**Hand-over after visit: school technology club, robot arm**

The club teaches pupils aged 13 and up. They want a small bench-top robot arm with a gripper, driven by hobby servos, to show how joints, drives and programs work together. They need one arm this year and will build it themselves. They have saws, a pillar drill, a small mill and lathe, a hobby router and a laser cutter.

What it must do:
- Pick up blocks 20 mm wide and at least 40 mm tall that stand on the table, up to 250 g, and raise them 70 mm. Each lift lasts some seconds, then the block is set down.
- Work at least 300 mm out from its first joint, over an arc of at least 120°.
- Turn the gripper through at least 150° about the upright, so that pupils can choose the side they grip from.
- Stand on the table unclamped without tipping, with the full load anywhere in reach.

Limits:
- Base no larger than 650 × 250 mm. One pupil carries the arm to the cupboard, so 2.2 kg at most.
- Power comes from an old computer supply: 5 V, 25 W, with a 5.5 × 2.5 mm barrel plug, centre plus.
- Control is by the club's Uno-type board (68.6 × 53.3 mm), fed by USB from a computer. It stays on the arm.
- A red switch must stop every drive at once, and the supply needs a fuse.
- Dry room, indoor use, one or two lessons a week.

Pupils must be able to see every joint and drive at work. A worn or broken drive must come out with screwdrivers and spanners.

Money is tight: about 120 euros for materials and bought parts. Their own hours are free. They would rather buy from a DIY store than order special parts.

How it is built and from what is up to us.

# The design

**What gravity asks of a small servo**

The load and the reach settle the layout. A standard hobby servo with plastic gears gives 0.26 N·m for some seconds and about 0.09 N·m for any length of time. If the shoulder axis lay level, the payload alone would ask 0.25 kg × 9.81 × 0.30 m = 0.74 N·m at the required reach, nearly three times what the servo has. Larger servos would cost more and overload the 25 W supply. So I stand the shoulder, elbow and wrist axes upright. Gravity then has no torque about them, and their servos only accelerate the arm and overcome friction. One servo lifts and one grips. That makes five at up to 1 A each: 5 A at 5 V, the whole 25 W.

Two links of 125 mm and a hand that grips 100 mm beyond the wrist axis give 350 mm of reach.

The lift can sit at the column or at the hand. At the column it would raise the arm too, about 0.57 kg plus 0.25 kg, or 8 N. On a lever of 50 mm that is 0.4 N·m, too much. At the hand it raises only gripper and payload, about 0.34 kg or 3.3 N. The lift goes to the hand.

**Keeping the bending out of the servo shafts**

Upright axes still carry a bending moment. With the arm stretched, the shoulder sees (0.25 kg × 0.35 m + 0.57 kg × 0.19 m) × 9.81 = 1.9 N·m. On the nylon shaft, 5.4 mm at the root of its spline, that would be 32 × 1900 / (π × 5.4³) = 123 MPa even without its screw hole, and nylon doesn't bear it. Each upright joint therefore gets a second bearing above the servo, in line with its shaft.

Four M4 × 45 screws clamp the servo's ears under the two rails of a link and carry a cross plate 37 mm above them. A hexagon screw stands up from this plate and turns in a plain drilled hole of the part above. At the shoulder the two bearings are about 60 mm apart, so each takes some 30 N sideways. Ball bearings would run more freely, but they cost more and need bored seats. A nylon-insert nut on the shoulder and elbow pivots also lets the builder set some friction, which calms a springy arm.

The shoulder's upper hole is in a bracket on the column. The elbow has no column beside it, so three M4 posts stand on link 1, 54 to 60 mm before the axis, and carry a bridge out over the elbow. Link 2 lies above link 1 and folds back to 115° on one side.

The rails are aluminium angle 10 × 10 × 1. Their worst case is the outer arm turned square to the inner one. The elbow then passes on 1.0 N·m of twist, which is 20 N up on one rail and down on the other, 49 mm apart. With its share of the weight the front rail carries about 25 N. Taken on the safe side as a plain cantilever loaded at the elbow, 25 N × 115 mm over a section modulus of 23 mm³ at the screw hole gives 125 MPa, against some 170 MPa at yield. It holds, but it is springy.

**Lifting with one lever**

The hand hangs on a slide that runs inside an upright angle. A servo lever pushes up a pin on the slide, and weight brings it down. A pinion of 22.5 mm radius on a rack would give 70 mm in half a turn with about a third of the torque. It means a bought or cut rack, while a lever comes from angle and shows pupils plainly what it does. Cost decides for the lever, and the price is torque.

A straight lever fails. With the pin 47.5 mm from the lift axis, the load's arm grows to 75 mm at the top, and 3.3 N × 75 mm = 0.25 N·m leaves next to nothing for friction. So I mill a shallow track into the flange, a crest between two hollows 2 mm deep, and let a 684 ball bearing on the pin run on it. The arm then stays between 46 and 62 mm, at most 0.21 N·m before friction. The lever swings from 42° below level to 32.5° above.

Friction in the guide must stay low, so the slide touches only PTFE: glide tape in the post's corner and two flanged rollers on brass sleeves. The wrist's arms end 1 mm short of the slide.

**Gripper**

One jaw is fixed to the slide and the other is screwed to the horn of the fifth servo. With the jaws parallel, the gap between their rubber pads is 23 mm. Holding 250 g with 2 N needs a friction of 2.45 / (2 × 2) = 0.6, which rubber on wood should give. At the middle of the pad, 36.5 mm out, 2 N takes 0.07 N·m, within what the servo bears for long.

**Base, and where the column stands**

The lowest screw tips of the hand pass 18 mm above the table, while the board's top is at 29 mm. The lowered hand can't pass over the board, so the column stands near a corner: its rods are 26 mm from the front edge, and the shoulder axis is 38 mm from the right one. That opens the table to the arm, but it invites tipping to the front.

A steel plate of 550 × 200 × 3 would hold the arm down, but it weighs 2.6 kg, above the limit for the whole product. I take 9 mm MDF of that area on two spruce battens. Loaded with controller and supply panel it weighs about 0.9 kg. Its centre lies 100 mm behind the front edge, and with the column it just outweighs the empty arm in every pose.

With 250 g far out to the front, 72 kg·mm are still missing. About 0.36 kg along the rear edge, 200 mm behind the front one, would bring them, but would take the mass to between 2.1 and 2.3 kg, perhaps past its limit. So two feet of aluminium flat bar, 20 × 5 × 250 mm, lie under the board, one at each end, and reach 50 mm out in front of it. They are let into the battens and screwed to them, so the board keeps its height, and the lowered hand passes 13 mm above them. Bars 3 mm thick would bend enough to lower the loaded hand by some 4 mm; these cost about 1 mm.

The column is two M10 threaded rods, 41 mm apart. Nuts set the height and level of each bracket.

**One of each, from the DIY store**

For a single arm, nothing that needs a mould or a die makes sense. Nineteen kinds of piece are sawn from aluminium angle in four sections and drilled, mostly in jigs. This asks for straight cuts, round holes and flat laps. Only the upper bracket, the two wrist arms, the lever and the jaws also go on the mill. The sleeves and rollers are turned, the board is routed and the pads are laser-cut. The feet are sawn from flat bar and counterbored for their screws, and the battens are notched for them. Servos, controller, bearing, rods and screws are bought.

**Leads, assembly, service**

Each servo's lead ends in a keyed plug, and an extension lead goes on to the base. Those of the four outer servos run along the front rails under tape, with a loop at each joint they pass. Power enters at a panel on the board's left part and passes a 5 A fuse and the red switch before it reaches the terminal strip.

The base comes first, then link 1 with the lower bracket, lowered over the rods, then the upper bracket. Link 2, bridge, wrist, hand, lever and leads follow. Every servo is driven to its middle before its horn goes on. Servos are held by screws and unplug. The guide post is also bonded to the wrist's arms, so the wrist doesn't come fully apart.

**Check against the brief**

The model that follows doesn't have the longer stroke asked for here, which must go in before it is released.

- Reach: met, 350 mm for 300. Arc: met, 148° for 120°. Gripper turn: met, 180° for 150°.
- Blocks: the width is met, with 23 mm between parallel pads; the rubber's hold on 250 g is to be tested, and if it slips, the servo can press with up to 7 N for the seconds of a lift. Both pads bear only from 26 mm above the table up. The height is met, as a 40 mm block gives them 14 mm; flatter parts need a stand.
- Lift: missed far out. The stroke is 70 mm and the upper stop comes at 71 mm, but the arm sags further as it takes up 250 g: the payload makes 45% of the shoulder's moment, so some 7 of the 15 mm given below, and to the front the feet give by 1 mm more. The stroke must grow by 10 mm, 2 of them in case the arm is softer than I guess, with the track worked out anew to keep the load's arm within 62 mm. At the upper stop the fixed jaw meets the guide post, so the arm must also stand 10 mm higher on the column, with the slide longer by as much. Torque with 250 g, to be tested: at a friction of 0.1 I estimate up to 0.25 N·m of the 0.26, and near 0.13 the servo stalls; if it does, a rack and a pinion of 25.5 mm radius, for the 80 mm stroke, must replace the lever. It is work for seconds only, as the brief has it.
- Standing free: met by calculation. Without its feet the board would hold 250 g only up to 160 mm in front of the column, 100 g up to 240 mm, and 28 g everywhere. The feet bring (1.7 + 0.25) kg × 50 mm = 97 kg·mm, where 0.36 kg × 200 mm = 72 kg·mm are missing, and their own weight adds 0.13 kg × 125 mm = 16 kg·mm. Fast swings with 250 g are to be tested, and slowed in the program if the board lifts.
- Base: met, 550 × 250 mm with the feet, for 650 × 250. Mass: met by estimate, 1.8 to 2.0 kg with the feet, for 2.2, to be weighed.
- Supply: met with nothing to spare, since five stalled servos draw the whole 25 W. Plug: met, by a 5.5 × 2.5 mm socket, centre plus. Controller: met, 68.6 × 53.3 mm and fed by USB. Fuse and stop: met, both in the plus wire that feeds all five servos; there are no brakes, so a raised hand may sink when the power goes.
- Drives in view: met, the frames are open. Replaceable with hand tools: met by the layout for four servos; to be tested for the wrist servo, which sits inside the bonded wrist. If it won't come out, the laps, now only 5.5 mm wide, must be enlarged to take a second screw each in place of the bond.
- Dry room: met, with MDF, aluminium and zinc-plated steel. Wear in one or two lessons a week: not shown; a long run of lifts must show what the lift servo's plastic gears bear so near stall.
- Cost: not costed; the parts list must be priced against the 120 euros before release. Store angle, plastic-geared servos, drilled pivots and the lever serve it.

The brief sets no accuracy. I expect the hand to sag by up to 15 mm, the price of thin rails and plain pivots, and to the front by 1 mm more, where the feet bend. The sag close in, over the feet, must still be worked out against the 13 mm of room there.

design.py (build123d, millimetres) builds the pieces and their assembly, and ends with product, the parts list, where each made piece names the folder of its shop programs. Its other words: bodies: what moves as one, the first standing still; joins: how the copies of a body hold; joints: a tree, each at 0 in the pose drawn; holds_by: the pair that keeps a setting, or hand, or load; stops: copies that meet at the end of a range; followers: pushed along until they touch; cables: drawn only; order: each copy with the way it comes from, and how far; show: about six seconds of the product at work; carries: the load of its use; yearly: how many are made in a year; spec: the ratings, loads, sizes and flows of such a product; drives: what moves each axis; tools: tool points with their payload. Part 1 of 2:

FILE: design.py
"""Teaching arm with five hobby servos: three upright joints, a lever lift and a gripper, built from aluminium angle."""
from math import copysign, cos, radians, sin, sqrt, tan

from build123d import *


# Aluminium angle, 20 x 10 x 1.5 and 10 x 10 x 1
WIDE, NARROW, WALL = 20, 10, 1.5
RAIL, RAIL_WALL = 10, 1
MIDDLE = WIDE / 2
CORNER_R = 3  # where a leg is cut away
TIP_R = 2  # at the jaws' tips

# Holes and standard parts, by thread size
CLEAR = {2: 2.2, 3: 3.2, 4: 4.3, 10: 10.5}
PITCH = {2: 0.4, 3: 0.5, 4: 0.7, 10: 1.5}
HEAD = {2: (3.8, 1.3), 3: (5.5, 2), 4: (7, 2.6)}  # ISO 1207: diameter, height
NUT_FLATS = {2: 4, 3: 5.5, 4: 7, 10: 16}  # ISO 4032
NUT_H = {2: 1.6, 3: 2.4, 4: 3.2, 10: 8.4}
THIN_NUT_H = 2  # ISO 4035 M4
HEX_HEAD_H, PIVOT_LENGTHS = 2.8, (16, 18)  # ISO 4017 M4
LOCK_COLLAR = (6.6, 1.8)  # ISO 10511 M4: diameter, height
FOOT_WASHER = (10.5, 30, 2.5)  # bore, outside, thickness
GUIDE_WASHER = (3.2, 12, 1)
EAR_WASHER = (3.2, 7, 0.5)
PIVOT_HOLE, PIVOT_LEAD_IN = 4.2, 4.8  # runs on an M4 screw
PIVOT_PLAY = 0.1  # along the axis, under the friction nut
ACCESS_HOLE = 7  # for the horn's centre screw
TAPPING_D, TAPPING_HEAD, TAPPING_CLEAR, PILOT = 2.2, (4.2, 1.8), 2.5, 1.6

# Standard servo: origin on the output's axis, z = 0 under the ears, lead at +x
SERVO_L, SERVO_W, SERVO_NOSE = 40.4, 20, 10.2
SERVO_DOWN, SERVO_UP = 26, 8.2
SERVO_MID = SERVO_NOSE - SERVO_L / 2
SERVO_SEAMS = (-22, -1.5)
SERVO_SCREWS = (35.4, 15)  # case screws, along and across
EAR_SPAN, EAR_W, EAR_T = 55, 18.5, 3
EAR_PITCH, EAR_ACROSS, EAR_HOLE, EAR_SLOT = 49, 10, 4.4, 2.6
EAR_NEAR, EAR_FAR = SERVO_MID + EAR_PITCH / 2, EAR_PITCH / 2 - SERVO_MID
EAR_PAIR = (-EAR_ACROSS / 2, EAR_ACROSS / 2)
COLLAR_D, COLLAR_TOP = 15, 11.5
GEAR_COVER = (22, 13, 1.8)
GROMMET, LEAD_Z = (3.5, 5.4, 3.4), -23
SPLINE_D, SPLINE_ROOT, SPLINE_TEETH, SPLINE_TOP = 5.9, 5.4, 25, 14.6
SPLINE_THREAD = 8  # depth of the M3 thread for the horn's screw
SERVO_RATED, SERVO_TORQUE, SERVO_STALL = 0.09, 0.26, 0.27  # N m: for any length of time, for seconds, at stall
SERVO_SPEED, SERVO_TRAVEL = 270, 180  # degrees a second without load; degrees from end to end
HORN_FACE, HORN_T, HORN_HUB, HORN_FOOT = 18, 2, 9, 12
HORN_BACK = HORN_FACE - HORN_T
HORN_HOLES, HORN_HOLE = (8, 11, 14, 17), 1.3
HORN_ROOT, HORN_TIP = 3.6, 2.4  # half widths of an arm
HORN_BOLT, LEVER_BOLT, JAW_BOLTS = HORN_HOLES[0], HORN_HOLES[1], (HORN_HOLES[0], HORN_HOLES[-1])
HORN_TURN = 45  # shoulder and elbow
ELBOW_MIDDLE = -25  # where the elbow stands with its servo in the middle
HORN_SPOTS = [(s * HORN_BOLT * cos(radians(HORN_TURN)), s * HORN_BOLT * sin(radians(HORN_TURN))) for s in (-1, 1)]

# Base
BOARD_L = 550  # outweighs the empty arm in every pose
BOARD_W, BOARD_T = 200, 9
BOARD_RIGHT, BOARD_FRONT = 38, -26
BATTEN_H = 20
BATTEN_W = 10
FOOT_SECTION, FOOT_REACH = (20, 5), 50  # flat bars under both ends, out in front of the board
FOOT_SINK = (5, 2)  # hides the screws' heads
FOOT_LINES = (FOOT_SECTION[0] / 2, BOARD_L - FOOT_SECTION[0] / 2)  # from the board's left end
FOOT_SCREWS = (BATTEN_W / 2, BOARD_W - BATTEN_W / 2)  # from the board's front edge
DECK = BATTEN_H + BOARD_T

# Column
ROD_L = 200
RODS = ((-72, 206), (-31, 209))  # x, top
LOWER_Z = 94
LOWER_SPAN, UPPER_SPAN = (-84, 16), (-82, 8)
UPPER_RELIEF = (-39, -6, 6.5)  # the cage's nuts pass under the leg at both ends of the shoulder's swing

# Links and cages
LINK = 125
RAIL_END, RAIL_GAUGE = 10, 6  # past the axis; from the corner to the holes
RAIL_FRONT, RAIL_REAR = -EAR_NEAR - RAIL_GAUGE, EAR_FAR + RAIL_GAUGE
RAIL_LINES = (-EAR_NEAR, EAR_FAR)
LINK_MID = -SERVO_MID
CROSS_L = 60  # plates that lie across a link
STEP = RAIL_WALL + HORN_FACE
LINK_1_Z = LOWER_Z + STEP
LINK_2_Z = LINK_1_Z + WALL + STEP
CAGE_H = 37
CAGE_CORNER = 10.3  # the plate's leg keeps the two nuts beside it from turning
UPPER_Z = LINK_1_Z + CAGE_H + 3 * NUT_H[4] + PIVOT_PLAY + WALL
HORN_PLATE_X = LINK + RAIL_END + WALL

# Bridge over the elbow
POST_L = 72
FOOT_X, POST_X, MID_POST, BRIDGE_SCREW = 60, 71, (65.5, 6), (73.5, -1.5)
POSTS = [(POST_X, y) for y in RAIL_LINES] + [MID_POST]
BRIDGE_FRONT, BRIDGE_END = -9, 137
BRIDGE_Z = LINK_2_Z + CAGE_H + NUT_H[4] + THIN_NUT_H + PIVOT_PLAY  # it seats on the pivot's nuts, clear of the cage's screws

# Wrist, measured from axis 3
WRIST_POSE = -4  # degrees from straight
ARM_TAIL = 22
LOWER_ARM_Z = LINK_2_Z - STEP - WALL
UPPER_ARM_Z = LINK_2_Z + CAGE_H + 14.5
ARM_LEG, ARM_RELIEF_END = 8.5, 45  # the legs are cut back to pass the rails and the cage's screws by 2
GUIDE_X, GUIDE_FOOT, GUIDE_BOLTS = 56, 116, (131, 171)
LAP_BOLTS = (GUIDE_FOOT + 3.5, UPPER_ARM_Z - 4.5)  # through arms and post, heads inside, where a nut's corner would rub on the slide
GUIDE_PLAY = 0.2
LINER_T, LINER_W, LINER_RETURN = 0.25, 19, 2.25  # PTFE tape in the post's corner
SLIDE_X, SLIDE_BACK = GUIDE_X - 2 * WALL - LINER_T - GUIDE_PLAY, MIDDLE + LINER_T + GUIDE_PLAY
ROLLER_BORE, ROLLER_D, ROLLER_FLANGE, ROLLER_FLOAT = 5.1, 7, (12, 1), 0.35
SLEEVE_D, SLEEVE_L = 5, MIDDLE + SLIDE_BACK + GUIDE_PLAY + ROLLER_FLANGE[1]
ROLLER_L = SLEEVE_L - ROLLER_FLOAT
BOLT_X = SLIDE_X - GUIDE_PLAY - ROLLER_D / 2
ARM_END = 51.5  # well short of the slide, which tilts in its guide and must bear on PTFE alone

# Lift
LIFT_X, LIFT_SCREW_Z = 11, UPPER_ARM_Z - 4.3
LIFT_Z = LIFT_SCREW_Z + EAR_FAR
LEVER_Y, LEVER_TAIL, LEVER_TAPER, LEVER_TIP, LEVER_LAND = 14.5, 20, 30, 70, 3.5
LEVER_WALL = 3  # angle 20 x 10 x 3, to hold the track
LEVER_POSE, LEVER_TOP = -42, 32.5  # degrees from level; 70 mm of lift between them
# The track in the lever's narrow leg, a crest between two hollows, keeps the load's arm between 46 and 62 and its side push under 31 degrees
CREST_X, CREST_R, HOLLOW_R, HOLLOW_DEPTH = 57, 14, 15, 2
HOLLOW_OFFSET = sqrt((CREST_R + HOLLOW_R) ** 2 - (CREST_R + HOLLOW_R - HOLLOW_DEPTH) ** 2)
CREST_CENTRE = Vector(LIFT_X, 0, LIFT_Z) + Vector(CREST_X, 0, MIDDLE - CREST_R).rotate(Axis.Y, -LEVER_POSE)
BEARING_BORE, BEARING_D, BEARING_W = 4, 9, 4  # 684 on the slide's pin, runs on the track
BEARING_RINGS, BEARING_SHIELD = (5.6, 6), (7.8, 0.3)  # inner ring's outside, outer ring's inside; the shields' diameter and recess
PIN_X = 58.5
PIN_Z = CREST_CENTRE.Z + sqrt((CREST_R + BEARING_D / 2) ** 2 - (PIN_X - CREST_CENTRE.X) ** 2)
SLIDE_FOOT, SLIDE_L = 31, 164

# Gripper
GRIP_X, GRIP_Y, GRIP_Z = 65, -23.5, 42
MOUNT_X, MOUNT_SPAN = 76, (-13, 7)
JAW_X, JAW_BACK, JAW_Z = SLIDE_X + WALL, SLIDE_BACK - WALL, GRIP_Z + 2 * WALL
JAW_SCREW_Y = JAW_BACK - WALL - NUT_FLATS[4] / 2 - 0.2  # the jaw's wide leg keeps these nuts from turning
JAW_BOLT_Z = 34
FIXED_JAW_L, FIXED_JAW_FLAT = 56, 22
MOVING_JAW_SPAN, MOVING_JAW_LEG = (4, 50), 23
PAD_L, PAD_W, PAD_T, PAD_INSET = 26, 18, 1.5, 0.5  # rubber on both jaws
TOOL_POINT = (100, -5, 34)
PAYLOAD_KG, PAYLOAD_N = 0.25, 2.5
JAW_OPEN, JAW_SHUT = -70, 28
LIFT_STOPS = (UPPER_ARM_Z + sqrt((HEAD[4][0] / 2) ** 2 - (PIN_X - GUIDE_X) ** 2) - PIN_Z, GUIDE_FOOT - JAW_Z)

# Controller (Arduino Uno R3 outline, holes and sockets) and terminal strip of the wired arm
UNO_L, UNO_W, UNO_T = 68.6, 53.3, 1.6
UNO_HOLES = ((14, 2.5), (15.2, 50.8), (66, 7.6), (66, 35.6))
PIN_PITCH, UNO_SOCKET_H = 2.54, 8.5
UNO_SOCKETS = ((18.8, 50.8, 10), (45.7, 50.8, 8), (27.9, 2.5, 8), (50.8, 2.5, 6))  # first pin's x and y, pins
UNO_CHIPS = ((46.4, 16.4, (35.5, 10, 7)), (20, 34.5, (5, 5, 1)), (7.5, 17.5, (3.5, 6.5, 1.8)), (64.9, 27.9, (5, 7.6, 2.5)))  # x, y, size
UNO_JACK, UNO_USB = (4.8, 7.6, (13.2, 9, 11)), (1.8, 38.1, (16, 12, 11))
UNO_CANS, UNO_CAPACITORS = ((19, 26, (11, 4.5, 3.5)), (6, 49, (6, 6, 3))), ((18, 9.5), (25, 9.5))
UNO_CORNER = (-154, 57)
UNO_SPACER = (2.7, 5, 3)
PLUG_H, PLUG_PIN = 14, (0.7, 6)
STRIP_AT = (-55, 55)
STRIP_PITCH, STRIP_W, STRIP_BODY, STRIP_H, STRIP_SCREW_Y = 8, 16.5, 6.4, 13, 4.2
STRIP_TUBE, STRIP_BORE, STRIP_WIRE_Z = 4.4, 2.8, 3.4
UNO = Pos(*UNO_CORNER, DECK + UNO_SPACER[2]) * Rot(0, 0, -90)
UNO_PILOTS = [tuple((UNO * Pos(*spot)).position)[:2] for spot in UNO_HOLES]

# Supply panel with socket, fuse and stop switch, out of the arm's reach on the board's left part
PANEL_SECTION, PANEL_L = (30, 20, 2), 90
PANEL_RIGHT, PANEL_FRONT, PANEL_RISE = -280, 115, 17
SWITCH_X, FUSE_X, INLET_X, PANEL_SCREWS, PANEL_GAUGE = 15, 45, 75, (30, 60), 11  # from the right end; from the corner
NECK_D, NECK_PITCH, NECK_HOLE, NECK_NUT = 12, 1, 12.2, (14, 2)  # socket and fuse holder; their nut's flats and height
INLET_FLANGE, INLET_L, INLET_MOUTH, INLET_PIN = (13.8, 2), 14, (6.3, 10), 2.45  # for a 5.5 x 2.5 barrel plug
FUSE_FLANGE, FUSE_CAP, FUSE_NECK_L, FUSE_BODY = (14.5, 3), (11.5, 7), 10, (9.5, 22)  # for a 5 x 20 fuse
SOLDER_TAG, TAG_SPOTS = (2.2, 0.4, 4.5), (0, -4)
SWITCH_HOLE, SWITCH_BEZEL, SWITCH_L, SWITCH_BALL, SWITCH_TILT = 20, (23, 2), 14, 16.6, 10
SWITCH_TAB, SWITCH_TABS = (4.8, 0.8, 8), (3.5, -3.5)
PANEL_PILOTS = [(PANEL_RIGHT - x, PANEL_FRONT + PANEL_GAUGE) for x in PANEL_SCREWS]
BOARD_PILOTS = UNO_PILOTS + [STRIP_AT] + PANEL_PILOTS

# Leads
WIRE_D, WIRE_PITCH, LANE_PITCH = 1.2, 1.3, 1.4
LANES = (1, 5, 4, 3, 2)  # the servos' leads, from front to back
SUPPLY_D, SUPPLY_Y, SUPPLY_TAPES = 2, 164, (-225, -100)
SERVO_PLUG, SERVO_SOCKET, PLUG_KEY, PLUG_DEPTH = (14, 2.6, 7.8), (18, 4, 10), 0.8, 9  # three-pin servo connector, keyed by two bevels
BASE_SOCKET_AT = (9, -6)
LOOM_DROP = 7.4  # below a rail's top
TAPE_W, TAPE_T = 8, 0.2
TAPES, SOCKET_TAPES = (48, 172), (92, 204)  # on link 1 and link 2
RELIEF_AT, RELIEF_TURN = (-24, 23.2), -17  # where the leads are taped to the board
RELIEF_ROOM, SUPPLY_ROOM, WRIST_ROOM, RELIEF_FOOT = (9.4, 5), (4.4, 2.2), (2, 4.2), 6  # width and height under each tape
WRIST_TAPE_X = -15

# Lengths of angle. The corner runs along x, the wider leg lies along +y and the other stands along +z.
# "span": from, to; "holes": x, distance from the corner, diameter, in the wider leg; "leg_holes": the same in the other leg;
# "relief": from, to, and the height that the other leg keeps there.
RAIL_HOLES = [axis + x for axis in (0, LINK) for x in EAR_PAIR]
CROSS_SPAN = (LINK_MID - CROSS_L / 2, LINK_MID + CROSS_L / 2)
CROSS_SPAN_BACK = (-CROSS_SPAN[1], -CROSS_SPAN[0])
LOWER_BRACKET = dict(span=(-LOWER_SPAN[1], -LOWER_SPAN[0]),
                     holes=[(-x, MIDDLE, CLEAR[10]) for x, _ in RODS] + [(0, MIDDLE, ACCESS_HOLE)] + [(-x, MIDDLE + y, CLEAR[2]) for x, y in HORN_SPOTS])
UPPER_BRACKET = dict(span=UPPER_SPAN, holes=[(x, MIDDLE, CLEAR[10]) for x, _ in RODS], pivot=(0, MIDDLE), lead_in_inside=True, relief=UPPER_RELIEF)
FRONT_RAIL = dict(span=(-LINK - RAIL_END, RAIL_END), holes=[(-x, RAIL_GAUGE, CLEAR[4]) for x in RAIL_HOLES + [POST_X]], section=(RAIL, RAIL, RAIL_WALL))
REAR_RAIL = dict(span=(-RAIL_END, LINK + RAIL_END), holes=[(x, RAIL_GAUGE, CLEAR[4]) for x in RAIL_HOLES + [POST_X]], section=(RAIL, RAIL, RAIL_WALL))
OUTER_RAIL = dict(span=(-RAIL_END, LINK + RAIL_END), holes=[(x, RAIL_GAUGE, CLEAR[4]) for x in RAIL_HOLES], section=(RAIL, RAIL, RAIL_WALL))
CAGE_PLATE = dict(span=(-CROSS_L / 2, CROSS_L / 2),
                  holes=[(s * EAR_PITCH / 2, CAGE_CORNER + y, CLEAR[4]) for s in (-1, 1) for y in EAR_PAIR] + [(s * LINK_MID, CAGE_CORNER, CLEAR[4]) for s in (-1, 1)])
HORN_PLATE = dict(span=CROSS_SPAN_BACK,
                  holes=[(-y, RAIL_END + WALL + x, CLEAR[4]) for y in RAIL_LINES for x in EAR_PAIR] + [(0, RAIL_END + WALL, ACCESS_HOLE)]
                  + [(-y, RAIL_END + WALL - x, CLEAR[2]) for x, y in HORN_SPOTS])
POST_FOOT = dict(span=CROSS_SPAN_BACK, holes=[(-y, x - FOOT_X, CLEAR[4]) for x, y in POSTS])
POST_HEAD = dict(span=CROSS_SPAN, holes=[(y, x - FOOT_X, CLEAR[4]) for x, y in POSTS + [BRIDGE_SCREW]])
BRIDGE = dict(span=(FOOT_X, BRIDGE_END), holes=[(x, y - BRIDGE_FRONT, CLEAR[4]) for x, y in (MID_POST, BRIDGE_SCREW)], pivot=(LINK, -BRIDGE_FRONT))
LOWER_ARM = dict(span=(-ARM_TAIL, ARM_END), holes=[(0, MIDDLE, ACCESS_HOLE)] + [(s * HORN_BOLT, MIDDLE, CLEAR[2]) for s in (-1, 1)],
                 leg_holes=[(BOLT_X, LAP_BOLTS[0] - LOWER_ARM_Z, CLEAR[3])], relief=(-ARM_TAIL - CORNER_R, ARM_RELIEF_END, ARM_LEG))
UPPER_ARM = dict(span=(-ARM_END, ARM_TAIL), pivot=(0, MIDDLE), lead_in_inside=True, relief=(-ARM_RELIEF_END, ARM_TAIL + CORNER_R, ARM_LEG),
                 leg_holes=[(-LIFT_X - x, UPPER_ARM_Z - LIFT_SCREW_Z, CLEAR[3]) for x in EAR_PAIR] + [(-BOLT_X, UPPER_ARM_Z - LAP_BOLTS[1], CLEAR[3])])
GUIDE_POST = dict(span=(GUIDE_FOOT, UPPER_ARM_Z), leg_holes=[(z, GUIDE_X - BOLT_X, CLEAR[3]) for z in sorted(GUIDE_BOLTS + LAP_BOLTS)])
LIFT_LEVER = dict(span=(-LEVER_TAIL, LEVER_TIP), holes=[(0, MIDDLE, ACCESS_HOLE)] + [(s * LEVER_BOLT, MIDDLE, CLEAR[3]) for s in (-1, 1)], section=(WIDE, NARROW, LEVER_WALL))
SLIDE = dict(span=(SLIDE_FOOT, SLIDE_FOOT + SLIDE_L), leg_holes=[(PIN_Z, PIN_X - SLIDE_X, CLEAR[4]), (JAW_BOLT_Z, PIN_X - SLIDE_X, CLEAR[3])])
GRIPPER_MOUNT = dict(span=(-MOUNT_SPAN[1], -MOUNT_SPAN[0]),
                     holes=[(-y, MOUNT_X - GRIP_X + x, CLEAR[d]) for y, d in ((GRIP_Y + EAR_NEAR, 3), (JAW_SCREW_Y, 4)) for x in EAR_PAIR])
FIXED_JAW = dict(span=(-FIXED_JAW_L, 0), holes=[(JAW_X - PIN_X, JAW_Z - JAW_BOLT_Z, CLEAR[3])],
                 leg_holes=[(JAW_X - GRIP_X - x, JAW_BACK - JAW_SCREW_Y, CLEAR[4]) for x in EAR_PAIR])
MOVING_JAW = dict(span=MOVING_JAW_SPAN, leg_holes=[(r, NARROW / 2, CLEAR[2]) for r in JAW_BOLTS])
SUPPLY_PANEL = dict(span=(0, PANEL_L), holes=[(SWITCH_X, PANEL_RISE, SWITCH_HOLE)] + [(x, PANEL_RISE, NECK_HOLE) for x in (FUSE_X, INLET_X)],
                    leg_holes=[(x, PANEL_GAUGE, TAPPING_CLEAR) for x in PANEL_SCREWS], section=PANEL_SECTION)

ON_FLOOR = (Align.CENTER, Align.CENTER, Align.MIN)
HANGING = (Align.CENTER, Align.CENTER, Align.MAX)


# ---------------------------------------------------------------- made pieces
def drilled_angle(span, holes=(), leg_holes=(), pivot=None, lead_in_inside=False, relief=None, section=(WIDE, NARROW, WALL)):
    """A length of angle with its holes."""
    wide, high, wall = section
    with BuildPart() as angle:
        with BuildSketch(Plane.YZ.offset(span[0])):
            Polygon((0, 0), (wide, 0), (wide, wall), (wall, wall), (wall, high), (0, high), align=None)
        extrude(amount=span[1] - span[0])
        for x, y, d in holes:
            with Locations((x, y, wall)):
                Hole(d / 2, wall)
        for x, z, d in leg_holes:
            with Locations(Plane((x, 0, z), z_dir=(0, -1, 0))):
                Hole(d / 2, wall)
        if pivot:
            with Locations(Plane((*pivot, wall)) if lead_in_inside else Plane((*pivot, 0), z_dir=(0, 0, -1))):
                CounterSinkHole(PIVOT_HOLE / 2, PIVOT_LEAD_IN / 2, wall, 90)
        if relief:
            start, end, kept = relief
            with BuildSketch(Plane.XZ):
                with Locations((start, kept)):
                    RectangleRounded(end - start, high, CORNER_R, align=Align.MIN)
            extrude(amount=-wall, mode=Mode.SUBTRACT)
    return angle.part


def make_base_board():
    with BuildPart() as board:
        with BuildSketch():
            with Locations((BOARD_RIGHT, BOARD_FRONT)):
                Rectangle(BOARD_L, BOARD_W, align=(Align.MAX, Align.MIN))
        extrude(amount=BOARD_T)
        with Locations(*[(x, 0, BOARD_T) for x, _ in RODS]):
            Hole(CLEAR[10] / 2)
        with Locations(*[(x, y, BOARD_T) for x, y in BOARD_PILOTS]):
            Hole(PILOT / 2)
    return board.part


def make_batten():
    with BuildPart() as batten:
        with BuildSketch(Plane.YZ):
            Rectangle(BATTEN_W, BATTEN_H)
        extrude(amount=BOARD_L)
        with Locations(*[(x, 0, -BATTEN_H / 2) for x in FOOT_LINES]):  # notches for the feet
            Box(FOOT_SECTION[0], BATTEN_W, FOOT_SECTION[1], align=ON_FLOOR, mode=Mode.SUBTRACT)
            Hole(PILOT / 2)
    return batten.part


def make_front_foot():
    """Lies flush under both battens and keeps the board from tipping to the front."""
    with BuildPart() as foot:
        with BuildSketch():
            RectangleRounded(FOOT_SECTION[0], FOOT_REACH + BOARD_W, CORNER_R, align=(Align.CENTER, Align.MIN))
        extrude(amount=FOOT_SECTION[1])
        with Locations(*[Plane((0, FOOT_REACH + y, 0), z_dir=(0, 0, -1)) for y in FOOT_SCREWS]):
            CounterBoreHole(TAPPING_CLEAR / 2, FOOT_SINK[0] / 2, FOOT_SINK[1])
    return foot.part


def make_lower_bracket():
    return drilled_angle(**LOWER_BRACKET)


def make_upper_bracket():
    return drilled_angle(**UPPER_BRACKET)


def make_front_rail():
    return drilled_angle(**FRONT_RAIL)


def make_rear_rail():
    return drilled_angle(**REAR_RAIL)


def make_outer_rail():
    return drilled_angle(**OUTER_RAIL)


def make_cage_plate():
    """Two pivot holes, so that the leg can face either way."""
    return drilled_angle(**CAGE_PLATE)


def make_horn_plate():
    return drilled_angle(**HORN_PLATE)


def make_post_foot():
    return drilled_angle(**POST_FOOT)


def make_post_head():
    return drilled_angle(**POST_HEAD)


def make_bridge():
    return drilled_angle(**BRIDGE)


def make_lower_arm():
    return drilled_angle(**LOWER_ARM)


def make_upper_arm():
    return drilled_angle(**UPPER_ARM)


def make_guide_post():
    return drilled_angle(**GUIDE_POST)


def make_guide_sleeve():
    """Lets the guide bolt be drawn tight while the roller on it turns."""
    with BuildPart() as sleeve:
        with BuildSketch():
            Circle(SLEEVE_D / 2)
            Circle(CLEAR[3] / 2, mode=Mode.SUBTRACT)
        extrude(amount=SLEEVE_L)
    return sleeve.part


def make_guide_roller():
    """The slide runs on the barrel, and its back on the flange."""
    with BuildPart() as roller:
        Cylinder(ROLLER_FLANGE[0] / 2, ROLLER_FLANGE[1], align=ON_FLOOR)
        Cylinder(ROLLER_D / 2, ROLLER_L, align=ON_FLOOR)
        Hole(ROLLER_BORE / 2)
    return roller.part


def make_lift_lever():
    """The slide's bearing runs on the track in the narrow leg; the wide leg tapers to the tip."""
    with BuildPart() as lever:
        add(drilled_angle(**LIFT_LEVER))
        with BuildSketch():
            Polygon((LEVER_TAPER, WIDE), (LEVER_TIP, LEVER_LAND), (LEVER_TIP, WIDE), align=None)
        extrude(amount=LEVER_WALL, mode=Mode.SUBTRACT)
        crest, hollows = (CREST_X, CREST_R), [(CREST_X + s * HOLLOW_OFFSET, HOLLOW_DEPTH - HOLLOW_R) for s in (-1, 1)]
        with BuildSketch():  # track
            Polygon(crest, *hollows, align=None)
            with Locations(crest):
                Circle(CREST_R, mode=Mode.SUBTRACT)
            with Locations(*hollows):
                Circle(HOLLOW_R)
        extrude(amount=NARROW, mode=Mode.SUBTRACT)
    return lever.part


def make_slide():
    return drilled_angle(**SLIDE)


def make_gripper_mount():
    return drilled_angle(**GRIPPER_MOUNT)


def make_fixed_jaw():
    """The narrow leg is cut away along the finger."""
    with BuildPart() as jaw:
        add(drilled_angle(**FIXED_JAW))
        with BuildSketch(Plane.XZ):
            with Locations((-FIXED_JAW_FLAT, WALL)):
                RectangleRounded(FIXED_JAW_L, WIDE, CORNER_R, align=(Align.MAX, Align.MIN))
        extrude(amount=-WALL, mode=Mode.SUBTRACT)
        fillet(jaw.edges().filter_by(Axis.Z).group_by(Axis.X)[0], TIP_R)
    return jaw.part


def make_moving_jaw():
    """The wide leg is cut away where the jaw swings under the servo."""
    with BuildPart() as jaw:
        add(drilled_angle(**MOVING_JAW))
        with BuildSketch():
            with Locations((MOVING_JAW_LEG, WALL)):
                RectangleRounded(MOVING_JAW_SPAN[1], 2 * WIDE, CORNER_R, align=(Align.MAX, Align.MIN))
        extrude(amount=WALL, mode=Mode.SUBTRACT)
        tip = jaw.edges().group_by(Axis.X)[-1]
        fillet([tip.sort_by(Axis.Y)[-1], tip.sort_by(Axis.Z)[-1]], TIP_R)
    return jaw.part


def make_jaw_pad():
    with BuildPart() as pad:
        with BuildSketch():
            RectangleRounded(PAD_L, PAD_W, TIP_R)
        extrude(amount=PAD_T)
    return pad.part


def make_supply_panel():
    return drilled_angle(**SUPPLY_PANEL)


# ---------------------------------------------------------------- bought pieces
def make_servo_case():
    """Standard-size hobby servo: three case parts, four case screws, slotted ears on 49 x 10."""
    with BuildPart() as case:
        with BuildSketch(Plane.XY.offset(-SERVO_DOWN)):
            with Locations((SERVO_MID, 0)):
                RectangleRounded(SERVO_L, SERVO_W, 1.2)
        extrude(amount=SERVO_DOWN + SERVO_UP)
        chamfer(case.faces().sort_by(Axis.Z)[0].edges() + case.faces().sort_by(Axis.Z)[-1].edges(), 0.6)
        for z in SERVO_SEAMS:
            with BuildSketch(Plane.XY.offset(z)):
                with Locations((SERVO_MID, 0)):
                    Rectangle(SERVO_L + 1, SERVO_W + 1)
                    RectangleRounded(SERVO_L - 0.5, SERVO_W - 0.5, 1, mode=Mode.SUBTRACT)
            extrude(amount=0.25, mode=Mode.SUBTRACT)
        with BuildSketch():  # ears
            with Locations((SERVO_MID, 0)):
                RectangleRounded(EAR_SPAN, EAR_W, 1.5)
                with GridLocations(EAR_PITCH, EAR_ACROSS, 2, 2):
                    Circle(EAR_HOLE / 2, mode=Mode.SUBTRACT)
                with GridLocations(EAR_SPAN, EAR_ACROSS, 2, 2):
                    Rectangle(EAR_SPAN - EAR_PITCH, EAR_SLOT, mode=Mode.SUBTRACT)
        extrude(amount=EAR_T)
        with BuildSketch(Plane.XY.offset(SERVO_UP)):  # over the middle gears
            RectangleRounded(*GEAR_COVER[:2], 2, align=(Align.MAX, Align.CENTER))
        extrude(amount=GEAR_COVER[2])
        with Locations((0, 0, SERVO_UP)):
            Cylinder(COLLAR_D / 2, COLLAR_TOP - SERVO_UP, align=ON_FLOOR)
        chamfer(case.faces().sort_by(Axis.Z)[-1].edges(), 1.2)
        with Locations((0, 0, COLLAR_TOP)):
            Hole(SPLINE_D / 2 + 0.03, COLLAR_TOP)  # the output's bush
        with Locations((SERVO_NOSE, 0, LEAD_Z)):
            Box(*GROMMET, align=(Align.MIN, Align.CENTER, Align.CENTER))
        with Locations((SERVO_MID, 0, -SERVO_DOWN)):
            Box(4, 14, 0.4, mode=Mode.SUBTRACT)  # type plate's recess
            with GridLocations(*SERVO_SCREWS, 2, 2):
                Cylinder(1.9, 1.4, align=ON_FLOOR, mode=Mode.SUBTRACT)
    return case.part


def make_servo_case_screws():
    """The heads of the four screws that close the case."""
    with BuildPart() as screws:
        with Locations((SERVO_MID, 0, -SERVO_DOWN)):
            with GridLocations(*SERVO_SCREWS, 2, 2):
                Cylinder(1.7, 1.4, align=ON_FLOOR)
                Box(2.2, 0.5, 1.4, mode=Mode.SUBTRACT)
                Box(0.5, 2.2, 1.4, mode=Mode.SUBTRACT)
    return screws.part


def spline_section():
    """The servo's 25-tooth spline."""
    with BuildSketch() as spline:
        radii = (SPLINE_D / 2, SPLINE_ROOT / 2)
        Polygon(*[Vector(radii[k % 2], 0).rotate(Axis.Z, 180 * k / SPLINE_TEETH) for k in range(2 * SPLINE_TEETH)], align=None)
    return spline.sketch


def make_servo_output():
    with BuildPart() as output:
        Cylinder(SPLINE_D / 2, HORN_FOOT, align=ON_FLOOR)
        with BuildSketch(Plane.XY.offset(HORN_FOOT)):
            add(spline_section())
        extrude(amount=SPLINE_TOP - HORN_FOOT)
        with Locations((0, 0, SPLINE_TOP)):
            Hole(3 / 2, SPLINE_THREAD + 1)
    return output.part


def servo_horn(arms, bolts, d):
    """In two opposite arms, the holes at these radii are drilled out for screws."""
    with BuildPart() as horn:
        with Locations((0, 0, HORN_FOOT)):
            Cylinder(HORN_HUB / 2, HORN_FACE - HORN_FOOT, align=ON_FLOOR)
        with BuildSketch(Plane.XY.offset(HORN_BACK)):
            for turn in arms:
                with Locations(Rot(0, 0, turn)):
                    Polygon((0, -HORN_ROOT), (HORN_HOLES[-1], -HORN_TIP), (HORN_HOLES[-1], HORN_TIP), (0, HORN_ROOT), align=None)
                    with Locations((HORN_HOLES[-1], 0)):
                        Circle(HORN_TIP)
                    for r in HORN_HOLES:
                        bolted = r in bolts and turn % 180 == 0
                        with Locations((r, 0)):
                            Circle((CLEAR[d] if bolted else HORN_HOLE) / 2, mode=Mode.SUBTRACT)
        extrude(amount=HORN_T)
        with BuildSketch(Plane.XY.offset(HORN_FOOT)):
            add(spline_section())
        extrude(amount=SPLINE_TOP - HORN_FOOT, mode=Mode.SUBTRACT)
        with Locations((0, 0, HORN_FACE)):
            CounterBoreHole(CLEAR[3] / 2, 3, HORN_T)
    return horn.part


def make_cross_horn():
    return servo_horn((0, 90, 180, 270), JAW_BOLTS, 2)


def make_lift_horn():
    return servo_horn((0, 90, 180, 270), [LEVER_BOLT], 3)


def make_straight_horn():
    return servo_horn((0, 180), [HORN_BOLT], 2)


def make_screw(d, length):
    """ISO 1207 slotted cheese head screw."""
    across, high = HEAD[d]
    with BuildPart() as screw:
        Cylinder(across / 2, high, align=ON_FLOOR)
        fillet(screw.edges().sort_by(Axis.Z)[-1], d / 10)
        Cylinder(d / 2, length, align=HANGING)
        chamfer(screw.edges().sort_by(Axis.Z)[0], PITCH[d] / 2)
        with Locations((0, 0, high)):
            Box(across, 0.3 * d, high, mode=Mode.SUBTRACT)
    return screw.part


def make_tapping_screw(length):
    across, high = TAPPING_HEAD
    with BuildPart() as screw:
        Cylinder(across / 2, high, align=ON_FLOOR)
        fillet(screw.edges().sort_by(Axis.Z)[-1], 0.8)
        Cylinder(TAPPING_D / 2, length, align=HANGING)
        chamfer(screw.edges().sort_by(Axis.Z)[0], 0.9)
        with Locations((0, 0, high)):
            Box(2.4, 0.5, high, mode=Mode.SUBTRACT)
            Box(0.5, 2.4, high, mode=Mode.SUBTRACT)
    return screw.part


def hexagon_nut(d, flats, high):
    corner = flats / 2 / cos(radians(30))
    bevel = (corner - flats / 2) * tan(radians(30))
    with BuildPart() as nut:
        with BuildSketch():
            RegularPolygon(corner, 6)
        extrude(amount=high)
        with BuildSketch(Plane.XZ):
            inner, outer = flats / 2 - 0.1, corner + 0.1
            Polygon((d / 2, 0), (inner, 0), (outer, 1.5 * bevel), (outer, high - 1.5 * bevel), (inner, high), (d / 2, high), align=None)
        revolve(axis=Axis.Z, mode=Mode.INTERSECT)
    return nut.part


def make_nut(d):
    return hexagon_nut(d, NUT_FLATS[d], NUT_H[d])


def make_thin_nut():
    return hexagon_nut(4, NUT_FLATS[4], THIN_NUT_H)


def make_panel_nut():
    return hexagon_nut(NECK_D, *NECK_NUT)


def make_pivot_screw(length):
    """Hexagon head: a spanner holds it from the side, over the servo, while the pivot's friction is set."""
    with BuildPart() as screw:
        with BuildSketch():
            RegularPolygon(NUT_FLATS[4] / 2, 6, major_radius=False)
        extrude(amount=HEX_HEAD_H)
        Cylinder(4 / 2, length, align=HANGING)
        chamfer(screw.edges().sort_by(Axis.Z)[0], PITCH[4] / 2)
    return screw.part


def make_pivot_nut():
    """Nylon-insert nut: it sets a pivot's friction and stays set."""
    with BuildPart() as nut:
        add(make_nut(4))
        with Locations((0, 0, NUT_H[4])):
            Cylinder(LOCK_COLLAR[0] / 2, LOCK_COLLAR[1], align=ON_FLOOR)
        fillet(nut.edges().sort_by(Axis.Z)[-1], 0.5)
        Hole(4 / 2)
    return nut.part


def make_threaded_rod(d, length):
    with BuildPart() as rod:
        Cylinder(d / 2, length, align=HANGING)
        chamfer(rod.edges().filter_by(GeomType.CIRCLE), 0.4 * PITCH[d])
    return rod.part


def make_washer(bore, outside, thickness):
    with BuildPart() as washer:
        Cylinder(outside / 2, thickness, align=ON_FLOOR)
        Hole(bore / 2)
    return washer.part


def make_bearing_inner_ring():
    return make_washer(BEARING_BORE, BEARING_RINGS[0], BEARING_W)


def make_bearing_outer_ring():
    """With its balls and shields; the shields lie back, so that the nuts bear on the inner ring alone."""
    with BuildPart() as ring:
        add(make_washer(BEARING_RINGS[1], BEARING_D, BEARING_W))
        chamfer(ring.edges().filter_by(GeomType.CIRCLE).group_by(SortBy.RADIUS)[-1], 0.15)
        with Locations((0, 0, 0), (0, 0, BEARING_W)):
            Cylinder(BEARING_SHIELD[0] / 2, 2 * BEARING_SHIELD[1], mode=Mode.SUBTRACT)
    return ring.part


def make_guide_liner():
    """Glide tape, folded into the post's corner: the slide bears on it with its wide leg and with that leg's edge."""
    with BuildPart() as liner:
        with BuildSketch(Plane.YZ):
            Rectangle(LINER_W - LINER_RETURN, LINER_T, align=Align.MIN)
            Rectangle(LINER_T, LINER_RETURN, align=Align.MIN)
        extrude(amount=UPPER_ARM_Z - GUIDE_FOOT)
    return liner.part


def make_controller_board():
    with BuildPart() as board:
        with BuildSketch():
            Polygon((0, 0), (66, 0), (66, 2.5), (UNO_L, 5.1), (UNO_L, 37.8), (66, 40.4), (66, 51.8), (64.5, UNO_W), (0, UNO_W), align=None)
            with Locations(*UNO_HOLES):
                Circle(CLEAR[3] / 2, mode=Mode.SUBTRACT)
        extrude(amount=UNO_T)
    return board.part


def make_controller_sockets():
    """Pin sockets, microcontroller, USB bridge, regulator, programming header and supply jack."""
    with BuildPart() as parts:
        for x, y, pins in UNO_SOCKETS:
            with Locations((x + (pins - 1) * PIN_PITCH / 2, y, UNO_T)):
                Box(pins * PIN_PITCH, PIN_PITCH, UNO_SOCKET_H, align=ON_FLOOR)
            with Locations(*[(x + k * PIN_PITCH, y, UNO_T + UNO_SOCKET_H) for k in range(pins)]):
                Hole(PLUG_PIN[0] / 2, PLUG_PIN[1] + 1)
        for x, y, size in (*UNO_CHIPS, UNO_JACK):
            with Locations((x, y, UNO_T)):
                Box(*size, align=ON_FLOOR)
        with Locations(Plane((UNO_JACK[0] - UNO_JACK[2][0] / 2, UNO_JACK[1], UNO_T + 6.5), z_dir=(-1, 0, 0))):
            Hole(3.15, 9)
    return parts.part


def make_controller_cans():
    """USB type B socket, crystal, reset button and capacitors."""
    with BuildPart() as parts:
        for x, y, size in (UNO_USB, *UNO_CANS):
            with Locations((x, y, UNO_T)):
                Box(*size, align=ON_FLOOR)
        with Locations((UNO_USB[0] - UNO_USB[2][0] / 2, UNO_USB[1], UNO_T + UNO_USB[2][2] / 2)):
            Box(18, 8.5, 7.8, mode=Mode.SUBTRACT)
        with Locations(*[(x, y, UNO_T) for x, y in UNO_CAPACITORS]):
            Cylinder(3.15, 5.5, align=ON_FLOOR)
    return parts.part


def make_plug(pins):
    """Crimp housing with pins at 2.54 pitch."""
    with BuildPart() as plug:
        with Locations(((pins - 1) * PIN_PITCH / 2, 0)):
            Box(pins * PIN_PITCH, PIN_PITCH, PLUG_H, align=ON_FLOOR)
            with GridLocations(PIN_PITCH, 1, pins, 1):
                Cylinder(PLUG_PIN[0] / 2, PLUG_PIN[1], align=HANGING)
    return plug.part


def plug_section(play=0):
    """A servo plug, seen from its end."""
    with BuildSketch() as section:
        Rectangle(SERVO_PLUG[1] + play, SERVO_PLUG[2] + play)
        chamfer(section.vertices().group_by(Axis.X)[-1], PLUG_KEY)
    return section.sketch


def make_servo_plug():
    """On the servo's own lead; drawn where it sits in its socket."""
    with BuildPart() as plug:
        with BuildSketch(Plane.YZ.offset(SERVO_SOCKET[0] / 2 - PLUG_DEPTH)):
            add(plug_section())
        extrude(amount=SERVO_PLUG[0])
        with BuildSketch(Plane.YZ.offset(SERVO_SOCKET[0] / 2 - PLUG_DEPTH)):
            with GridLocations(1, PIN_PITCH, 1, 3):
                Circle(PLUG_PIN[0] / 2)
        extrude(amount=PLUG_PIN[1] + 1, mode=Mode.SUBTRACT)
    return plug.part


def make_servo_socket():
    """On the extension lead: a shroud round three pins."""
    with BuildPart() as socket:
        Box(*SERVO_SOCKET)
        with BuildSketch(Plane.YZ.offset(SERVO_SOCKET[0] / 2 - PLUG_DEPTH)):
            add(plug_section(0.2))
        extrude(amount=PLUG_DEPTH, mode=Mode.SUBTRACT)
        with BuildSketch(Plane.YZ.offset(SERVO_SOCKET[0] / 2 - PLUG_DEPTH)):
            with GridLocations(1, PIN_PITCH, 1, 3):
                Circle(PLUG_PIN[0] / 2)
        extrude(amount=PLUG_PIN[1])
    return socket.part


def make_supply_socket():
    """Barrel socket, centre plus; the tags are those of pin and sleeve."""
    with BuildPart() as socket:
        Cylinder(INLET_FLANGE[0] / 2, INLET_FLANGE[1], align=ON_FLOOR)
        chamfer(socket.edges().sort_by(Axis.Z)[-1], 0.5)
        Cylinder(NECK_D / 2, INLET_L, align=HANGING)
        with Locations((0, 0, INLET_FLANGE[1])):
            Hole(INLET_MOUTH[0] / 2, INLET_MOUTH[1])
        with Locations((0, 0, INLET_FLANGE[1] - INLET_MOUTH[1])):
            Cylinder(INLET_PIN / 2, INLET_MOUTH[1] - 1, align=ON_FLOOR)
        with Locations(*[(0, y, -INLET_L) for y in TAG_SPOTS]):
            Box(*SOLDER_TAG, align=HANGING)
    return socket.part


def make_fuse_holder():
    """The fuse comes out with the slotted cap."""
    with BuildPart() as holder:
        Cylinder(FUSE_FLANGE[0] / 2, FUSE_FLANGE[1], align=ON_FLOOR)
        Cylinder(FUSE_CAP[0] / 2, FUSE_CAP[1], align=ON_FLOOR)
        chamfer(holder.edges().sort_by(Axis.Z)[-1], 0.6)
        with Locations((0, 0, FUSE_CAP[1])):
            Box(FUSE_CAP[0], 1.2, 3, mode=Mode.SUBTRACT)
        Cylinder(NECK_D / 2, FUSE_NECK_L, align=HANGING)
        Cylinder(FUSE_BODY[0] / 2, FUSE_BODY[1], align=HANGING)
        with Locations(*[(0, y, -FUSE_BODY[1]) for y in TAG_SPOTS]):
            Box(*SOLDER_TAG, align=HANGING)
    return holder.part


def make_stop_switch():
    """Round snap-in body with two sprung wings and two push-on tabs."""
    r, behind = SWITCH_HOLE / 2 - 0.15, PANEL_SECTION[2]
    with BuildPart() as body:
        Cylinder(SWITCH_BEZEL[0] / 2, SWITCH_BEZEL[1], align=ON_FLOOR)
        fillet(body.edges().sort_by(Axis.Z)[-1], SWITCH_BEZEL[1] / 2)
        Cylinder(r, SWITCH_L, align=HANGING)
        with BuildSketch(Plane.XZ):
            Polygon((r - 1, -behind), (r - 1, 1 - SWITCH_L), (r - 0.3, 1 - SWITCH_L), (r + 0.6, -behind), align=None)
            mirror(about=Plane.YZ)
        extrude(amount=2.5, both=True)
        Sphere(SWITCH_BALL / 2 + 0.2, mode=Mode.SUBTRACT)
        with Locations(*[(0, y, -SWITCH_L) for y in SWITCH_TABS]):
            Box(*SWITCH_TAB, align=HANGING)
    return body.part


def make_stop_rocker():
    """A ball cut to a rocker, drawn off."""
    r, face = SWITCH_BALL / 2, SWITCH_BEZEL[1] - 0.2
    with BuildPart() as rocker:
        with BuildSketch(Plane.YZ):
            with Locations(Rot(0, 0, SWITCH_TILT)):
                rise = face + r * tan(radians(SWITCH_TILT))
                Polygon((-r, -r / 2), (r, -r / 2), (r, rise), (0, face), (-r, rise), align=None)
        extrude(amount=r, both=True)
        Sphere(r, mode=Mode.INTERSECT)
    return rocker.part


def make_terminal_strip():
    with BuildPart() as housing:
        Box(STRIP_PITCH, 5, STRIP_BODY, align=ON_FLOOR)
        with GridLocations(STRIP_PITCH, 1, 2, 1):
            Box(STRIP_PITCH - 1, STRIP_W, STRIP_BODY, align=ON_FLOOR)
        with GridLocations(STRIP_PITCH, 2 * STRIP_SCREW_Y, 2, 2):
            Cylinder(3, STRIP_H, align=ON_FLOOR)
        with Locations((0, 0, STRIP_H)):
            Hole(2.7 / 2)
            with GridLocations(STRIP_PITCH, 2 * STRIP_SCREW_Y, 2, 2):
                Hole(2.1, STRIP_H - STRIP_WIRE_Z)
        with GridLocations(STRIP_PITCH, 1, 2, 1):
            with Locations(Location((0, 0, STRIP_WIRE_Z), (90, 0, 0))):
                Cylinder(STRIP_TUBE / 2, STRIP_W, mode=Mode.SUBTRACT)
    return housing.part


def make_terminal_strip_clamps():
    """Two brass tubes with two clamp screws each."""
    with BuildPart() as clamps:
        with Locations((0, 0, STRIP_WIRE_Z)):
            with GridLocations(STRIP_PITCH, 2 * STRIP_SCREW_Y, 2, 2):
                Cylinder(1.25, 6, align=ON_FLOOR)
                with Locations((0, 0, 6)):
                    Cylinder(2, 1.8, align=ON_FLOOR)
                with Locations((0, 0, 7.8)):
                    Box(4, 0.8, 1.8, mode=Mode.SUBTRACT)
            with GridLocations(STRIP_PITCH, 1, 2, 1):
                Cylinder(STRIP_TUBE / 2, STRIP_W - 4, rotation=(90, 0, 0))
                Cylinder(STRIP_BORE / 2, STRIP_W, rotation=(90, 0, 0), mode=Mode.SUBTRACT)
    return clamps.part


def make_tape(sockets=0):
    """A turn of cloth tape round a rail, the leads in it and the sockets behind it."""
    beside = sockets * SERVO_SOCKET[1]
    with BuildPart() as tape:
        with BuildSketch(Plane.YZ):
            with Locations((beside / 2, 0)):
                RectangleRounded(RAIL + beside + 2 * TAPE_T, RAIL + 2 * TAPE_T, TAPE_T)
                Rectangle(RAIL + beside, RAIL, mode=Mode.SUBTRACT)
        extrude(amount=TAPE_W / 2, both=True)
    return tape.part


def make_relief_tape(wide, high):
    """Holds leads to a face, so that a joint's swing does not pull on grommets, plugs and terminals."""
    with BuildPart() as tape:
        with BuildSketch(Plane.YZ):
            Rectangle(wide + 2 * RELIEF_FOOT, TAPE_T, align=ON_FLOOR[1:])
            Rectangle(wide + 2 * TAPE_T, high + TAPE_T, align=ON_FLOOR[1:])
            Rectangle(wide, high, align=ON_FLOOR[1:], mode=Mode.SUBTRACT)
        extrude(amount=TAPE_W / 2, both=True)
    return tape.part


# ---------------------------------------------------------------- where the copies lie, and their order
X, Y, Z = Vector(1, 0, 0), Vector(0, 1, 0), Vector(0, 0, 1)
WRIST = Pos(2 * LINK, 0, 0) * Rot(0, 0, WRIST_POSE)
WRIST_X, WRIST_Y = X.rotate(Axis.Z, WRIST_POSE), Y.rotate(Axis.Z, WRIST_POSE)
PLACES, BODIES = {}, {"base": []}


def copies(piece, body, *places):
    """Notes copies of a piece on a body, and gives their names."""
    known = PLACES.setdefault(piece, [])
    names = [f"{piece}-{len(known) + k + 1}" for k in range(len(places))]
    known += places
    BODIES.setdefault(body, []).extend(names)
    return names


def put(names, way=None, travel=30):
    return {"put": names, "from": list(way), "travel": travel} if way else {"put": names}


def lying(corner, wide_leg, other_leg):
    """The place of a length of angle."""
    return Plane(corner, x_dir=wide_leg.cross(other_leg), z_dir=other_leg).location


def facing(point, way, across=X):
    """The place of a screw, nut or washer whose top faces that way; a nut's corners lie along "across"."""
    return Plane(point, x_dir=across, z_dir=way).location


def nuts(d, body, spots, z, way, travel=12, across=X, frame=Location(), come=None):
    """Nuts that seat at height z and are run on from that way, or come from the side and are held while the screw is driven."""
    return put(copies(f"Nut M{d}", body, *[frame * facing((x, y, z), way, across) for x, y in spots]), come or way, travel)


def servo(place, body, output_body, horn_turn):
    """A servo as it is sold, and the place of its horn."""
    hub = place * Rot(0, 0, horn_turn)
    return copies("Servo case", body, place) + copies("Servo case screws", body, place) + copies("Servo output", output_body, hub), hub


def horn_screws(body, hub, spots, length=8):
    """M2 screws through a horn and the wall on its face, with their nuts."""
    out = Plane(hub).z_dir
    return [put(copies(f"Screw M2x{length}", body, *[hub * facing((x, y, HORN_BACK), -Z) for x, y in spots]), -out, length + 2),
            put(copies("Nut M2", body, *[hub * Pos(x, y, HORN_FACE + WALL) for x, y in spots]), out, 8)]


def centre_screw(body, hub):
    return put(copies("Screw M3x8", body, hub * Pos(0, 0, HORN_BACK)), Plane(hub).z_dir, 25)


def cage_spots(x):
    return [(x + dx, y) for y in RAIL_LINES for dx in EAR_PAIR]


def cage(body, x, z, leg_side, pivot_length, pivot_nuts, thin_nut=False):
    """Four screws clamp a servo's ears under the rails and carry the plate with the top pivot."""
    spots, top = cage_spots(x), z + CAGE_H
    name = f"cage at {x}"
    plate = [put(copies("Cage plate", body, lying((x + leg_side * CAGE_CORNER, LINK_MID, top), -leg_side * X, -Z))),
             put(copies(f"Pivot screw M4x{pivot_length}", body, facing((x, 0, top - WALL), -Z)), -Z),
             *[nuts(4, body, [(x, 0)], top + rise, Z, 20) for rise in pivot_nuts]]
    if thin_nut:
        plate.append(put(copies("Thin nut M4", body, Pos(x, 0, top + NUT_H[4])), Z, 20))
    return [nuts(4, body, spots[:2], z, Z, come=-Y), nuts(4, body, spots[2:], z, Z, come=Y),
            put(copies("Screw M4x45", body, *[facing((*spot, z - RAIL_WALL - EAR_T), -Z) for spot in spots]), -Z, 55),
            nuts(4, body, spots, top - WALL - NUT_H[4], Z, across=Y),
            {"group": name, "steps": plate}, put(["@" + name], Z),
            nuts(4, body, spots, top, Z)]


def shaft_down(x, rail_top):
    return Plane((x, 0, rail_top - RAIL_WALL), x_dir=-Y, z_dir=-Z).location


ROD_SPOTS = [(x, 0) for x, _ in RODS]
HORN_PAIR = [(-HORN_BOLT, 0), (HORN_BOLT, 0)]
SERVO_PLACES = [shaft_down(0, LINK_1_Z), shaft_down(LINK, LINK_2_Z), shaft_down(2 * LINK, LINK_2_Z),
                WRIST * Plane((LIFT_X, -MIDDLE - EAR_T, LIFT_Z), x_dir=Z, z_dir=Y).location,
                WRIST * Plane((GRIP_X, GRIP_Y, GRIP_Z), x_dir=Y, z_dir=-Z).location]
SERVO_1, HUB_1 = servo(SERVO_PLACES[0], "link 1", "base", HORN_TURN)
SERVO_2, HUB_2 = servo(SERVO_PLACES[1], "link 2", "link 1", HORN_TURN)
SERVO_3, HUB_3 = servo(SERVO_PLACES[2], "link 2", "wrist", 90 - WRIST_POSE)
SERVO_4, HUB_4 = servo(SERVO_PLACES[3], "wrist", "lever", 90 - LEVER_POSE)
SERVO_5, HUB_5 = servo(SERVO_PLACES[4], "hand", "jaw", 90)
SIGNAL_PLUG = UNO * Pos(UNO_SOCKETS[1][0] + PIN_PITCH, UNO_SOCKETS[1][1], UNO_T + UNO_SOCKET_H)  # D6 to D2
GROUND_PLUG = UNO * Pos(UNO_SOCKETS[0][0] + 3 * PIN_PITCH, UNO_SOCKETS[0][1], UNO_T + UNO_SOCKET_H)
SWITCH, FUSE, INLET = (facing((PANEL_RIGHT - x, PANEL_FRONT, DECK + PANEL_RISE), -Y) for x in (SWITCH_X, FUSE_X, INLET_X))
SOCKET_Y = [RAIL_FRONT + RAIL + (k + 0.5) * SERVO_SOCKET[1] for k in range(3)]
SOCKETS = {1: ("base", Pos(*BASE_SOCKET_AT, DECK + SERVO_SOCKET[1] / 2) * Rot(90, 0, 0)),
           2: ("link 1", Pos(SOCKET_TAPES[0], SOCKET_Y[0], LINK_1_Z - RAIL / 2)),
           **{number: ("link 2", Pos(SOCKET_TAPES[1], y, LINK_2_Z - RAIL / 2)) for number, y in zip((3, 4, 5), SOCKET_Y[::-1])}}

BASE_STEPS = [
    put(copies("Batten", "base", *[Pos(BOARD_RIGHT - BOARD_L, y, BATTEN_H / 2) for y in (BOARD_FRONT + BATTEN_W / 2, BOARD_FRONT + BOARD_W - BATTEN_W / 2)])),
    put(copies("Base board", "base", Pos(0, 0, BATTEN_H)), Z),
    put(copies("Front foot", "base", *[Pos(BOARD_RIGHT - BOARD_L + x, BOARD_FRONT - FOOT_REACH, 0) for x in FOOT_LINES]), -Z),
    put(copies("Tapping screw 13", "base", *[facing((BOARD_RIGHT - BOARD_L + x, BOARD_FRONT + y, FOOT_SINK[1]), -Z) for x in FOOT_LINES for y in FOOT_SCREWS]), -Z),
    put(copies("Spacer", "base", *[Pos(x, y, DECK) for x, y in UNO_PILOTS]), Z),
    put(copies("Controller board", "base", UNO) + copies("Controller sockets", "base", UNO) + copies("Controller cans", "base", UNO), Z),
    put(copies("Tapping screw 9.5", "base", *[UNO * Pos(x, y, UNO_T) for x, y in UNO_HOLES]), Z),
    put(copies("Terminal strip", "base", Pos(*STRIP_AT, DECK)) + copies("Terminal strip clamps", "base", Pos(*STRIP_AT, DECK)), Z),
    put(copies("Tapping screw 13", "base", Pos(*STRIP_AT, DECK + STRIP_BODY)), Z),
    put(copies("Supply panel", "base", lying((PANEL_RIGHT, PANEL_FRONT, DECK), Z, Y)), Z),
    put(copies("Tapping screw 9.5", "base", *[Pos(x, y, DECK + PANEL_SECTION[2]) for x, y in PANEL_PILOTS]), Z, 40),
    put(copies("Supply socket", "base", INLET) + copies("Fuse holder", "base", FUSE), -Y, 35),
    put(copies("Panel nut", "base", *[unit * facing((0, 0, -PANEL_SECTION[2]), -Z) for unit in (INLET, FUSE)]), Y, 35),
    put(copies("Stop switch", "base", SWITCH) + copies("Stop rocker", "rocker", SWITCH), -Y),
    put(copies("Column rod", "base", *[Pos(x, 0, top) for x, top in RODS]), Z, 40),
    put(copies("Foot washer", "base", *[facing((x, y, BATTEN_H), -Z) for x, y in ROD_SPOTS]), -Z, 20),
    nuts(10, "base", ROD_SPOTS, BATTEN_H - FOOT_WASHER[2], -Z, 20),
    put(copies("Foot washer", "base", *[Pos(x, y, DECK) for x, y in ROD_SPOTS]), Z, ROD_L),
    nuts(10, "base", ROD_SPOTS, DECK + FOOT_WASHER[2], Z, ROD_L),
    nuts(10, "base", ROD_SPOTS, LOWER_Z - WALL - NUT_H[10], Z, 140),
]

LINK_1_STEPS = [
    put(SERVO_1),
    put(copies("Front rail", "link 1", lying((0, RAIL_FRONT, LINK_1_Z), Y, -Z)), -Y),
    put(copies("Rear rail", "link 1", lying((0, RAIL_REAR, LINK_1_Z), -Y, -Z)), Y),
    *cage("link 1", 0, LINK_1_Z, -1, 18, [k * NUT_H[4] for k in range(3)]),
    put(copies("Horn plate", "link 1", lying((HORN_PLATE_X, 0, LINK_1_Z + WALL), -X, -Z)), Z),
    put(copies("Screw M4x16", "link 1", *[Pos(x, y, LINK_1_Z + WALL) for x, y in cage_spots(LINK)]), Z),
    nuts(4, "link 1", cage_spots(LINK), LINK_1_Z - RAIL_WALL, -Z, 20),
    put(copies("Post foot", "link 1", lying((FOOT_X, 0, LINK_1_Z), X, Z)), Z),
    put(copies("Bridge post", "link 1", *[Pos(x, y, LINK_1_Z + POST_L - NUT_H[4] - drop) for (x, y), drop in zip(POSTS, (RAIL_WALL, RAIL_WALL, 0))]), Z),
    nuts(4, "link 1", POSTS[:2], LINK_1_Z - RAIL_WALL, -Z),
    nuts(4, "link 1", POSTS[2:], LINK_1_Z, -Z),
    nuts(4, "link 1", POSTS, LINK_1_Z + WALL, Z, POST_L, Y),
    nuts(4, "link 1", POSTS, BRIDGE_Z - WALL - NUT_H[4], Z, 15, Y),
    {"group": "lower bracket", "steps": [
        put(copies("Lower bracket", "base", lying((0, -MIDDLE, LOWER_Z), Y, -Z))),
        put(copies("Cross horn", "base", HUB_1), Z),
        *horn_screws("base", HUB_1, HORN_PAIR)]},
    put(["@lower bracket"], -Z),
    centre_screw("base", HUB_1),
    put(copies("Cross horn", "link 1", HUB_2), Z),
    *horn_screws("link 1", HUB_2, HORN_PAIR),
]

SHOULDER_STEPS = [
    {"group": "link 1", "steps": LINK_1_STEPS}, put(["@link 1"], Z, 140),
    nuts(10, "base", ROD_SPOTS, LOWER_Z, Z, 130),
    nuts(10, "base", ROD_SPOTS, UPPER_Z - WALL - NUT_H[10], Z, 70),
    put(copies("Upper bracket", "base", lying((0, MIDDLE, UPPER_Z), -Y, -Z)), Z, 70),
    nuts(10, "base", ROD_SPOTS, UPPER_Z, Z, 60),
    put(copies("Pivot nut", "link 1", Pos(0, 0, UPPER_Z + PIVOT_PLAY)), Z),
]

LINK_2_STEPS = [
    put(copies("Outer rail", "link 2", lying((2 * LINK, RAIL_FRONT, LINK_2_Z), Y, -Z), lying((LINK, RAIL_REAR, LINK_2_Z), -Y, -Z))),
    {"put": SERVO_2, "path": [[-25, 0, 0]]},
    {"put": SERVO_3, "path": [[25, 0, 0]]},
    *cage("link 2", LINK, LINK_2_Z, 1, 16, [0], thin_nut=True),
    *cage("link 2", 2 * LINK, LINK_2_Z, -1, 18, [0] + [UPPER_ARM_Z - WALL - PIVOT_PLAY - LINK_2_Z - CAGE_H - k * NUT_H[4] for k in (2, 1)]),
]

ELBOW_STEPS = [
    {"group": "link 2", "steps": LINK_2_STEPS}, put(["@link 2"], Z),
    centre_screw("link 1", HUB_2),
    {"group": "bridge", "steps": [
        put(copies("Post head", "link 1", lying((FOOT_X, 0, BRIDGE_Z), X, -Z))),
        put(copies("Bridge", "link 1", lying((0, BRIDGE_FRONT, BRIDGE_Z), Y, Z)), Z),
        put(copies("Screw M4x16", "link 1", Pos(*BRIDGE_SCREW, BRIDGE_Z + WALL)), Z),
        nuts(4, "link 1", [BRIDGE_SCREW], BRIDGE_Z - WALL, -Z, 20)]},
    put(["@bridge"], Z),
    nuts(4, "link 1", POSTS[:2], BRIDGE_Z, Z),
    nuts(4, "link 1", POSTS[2:], BRIDGE_Z + WALL, Z),
    put(copies("Pivot nut", "link 2", Pos(LINK, 0, BRIDGE_Z + WALL + PIVOT_PLAY)), Z),
]
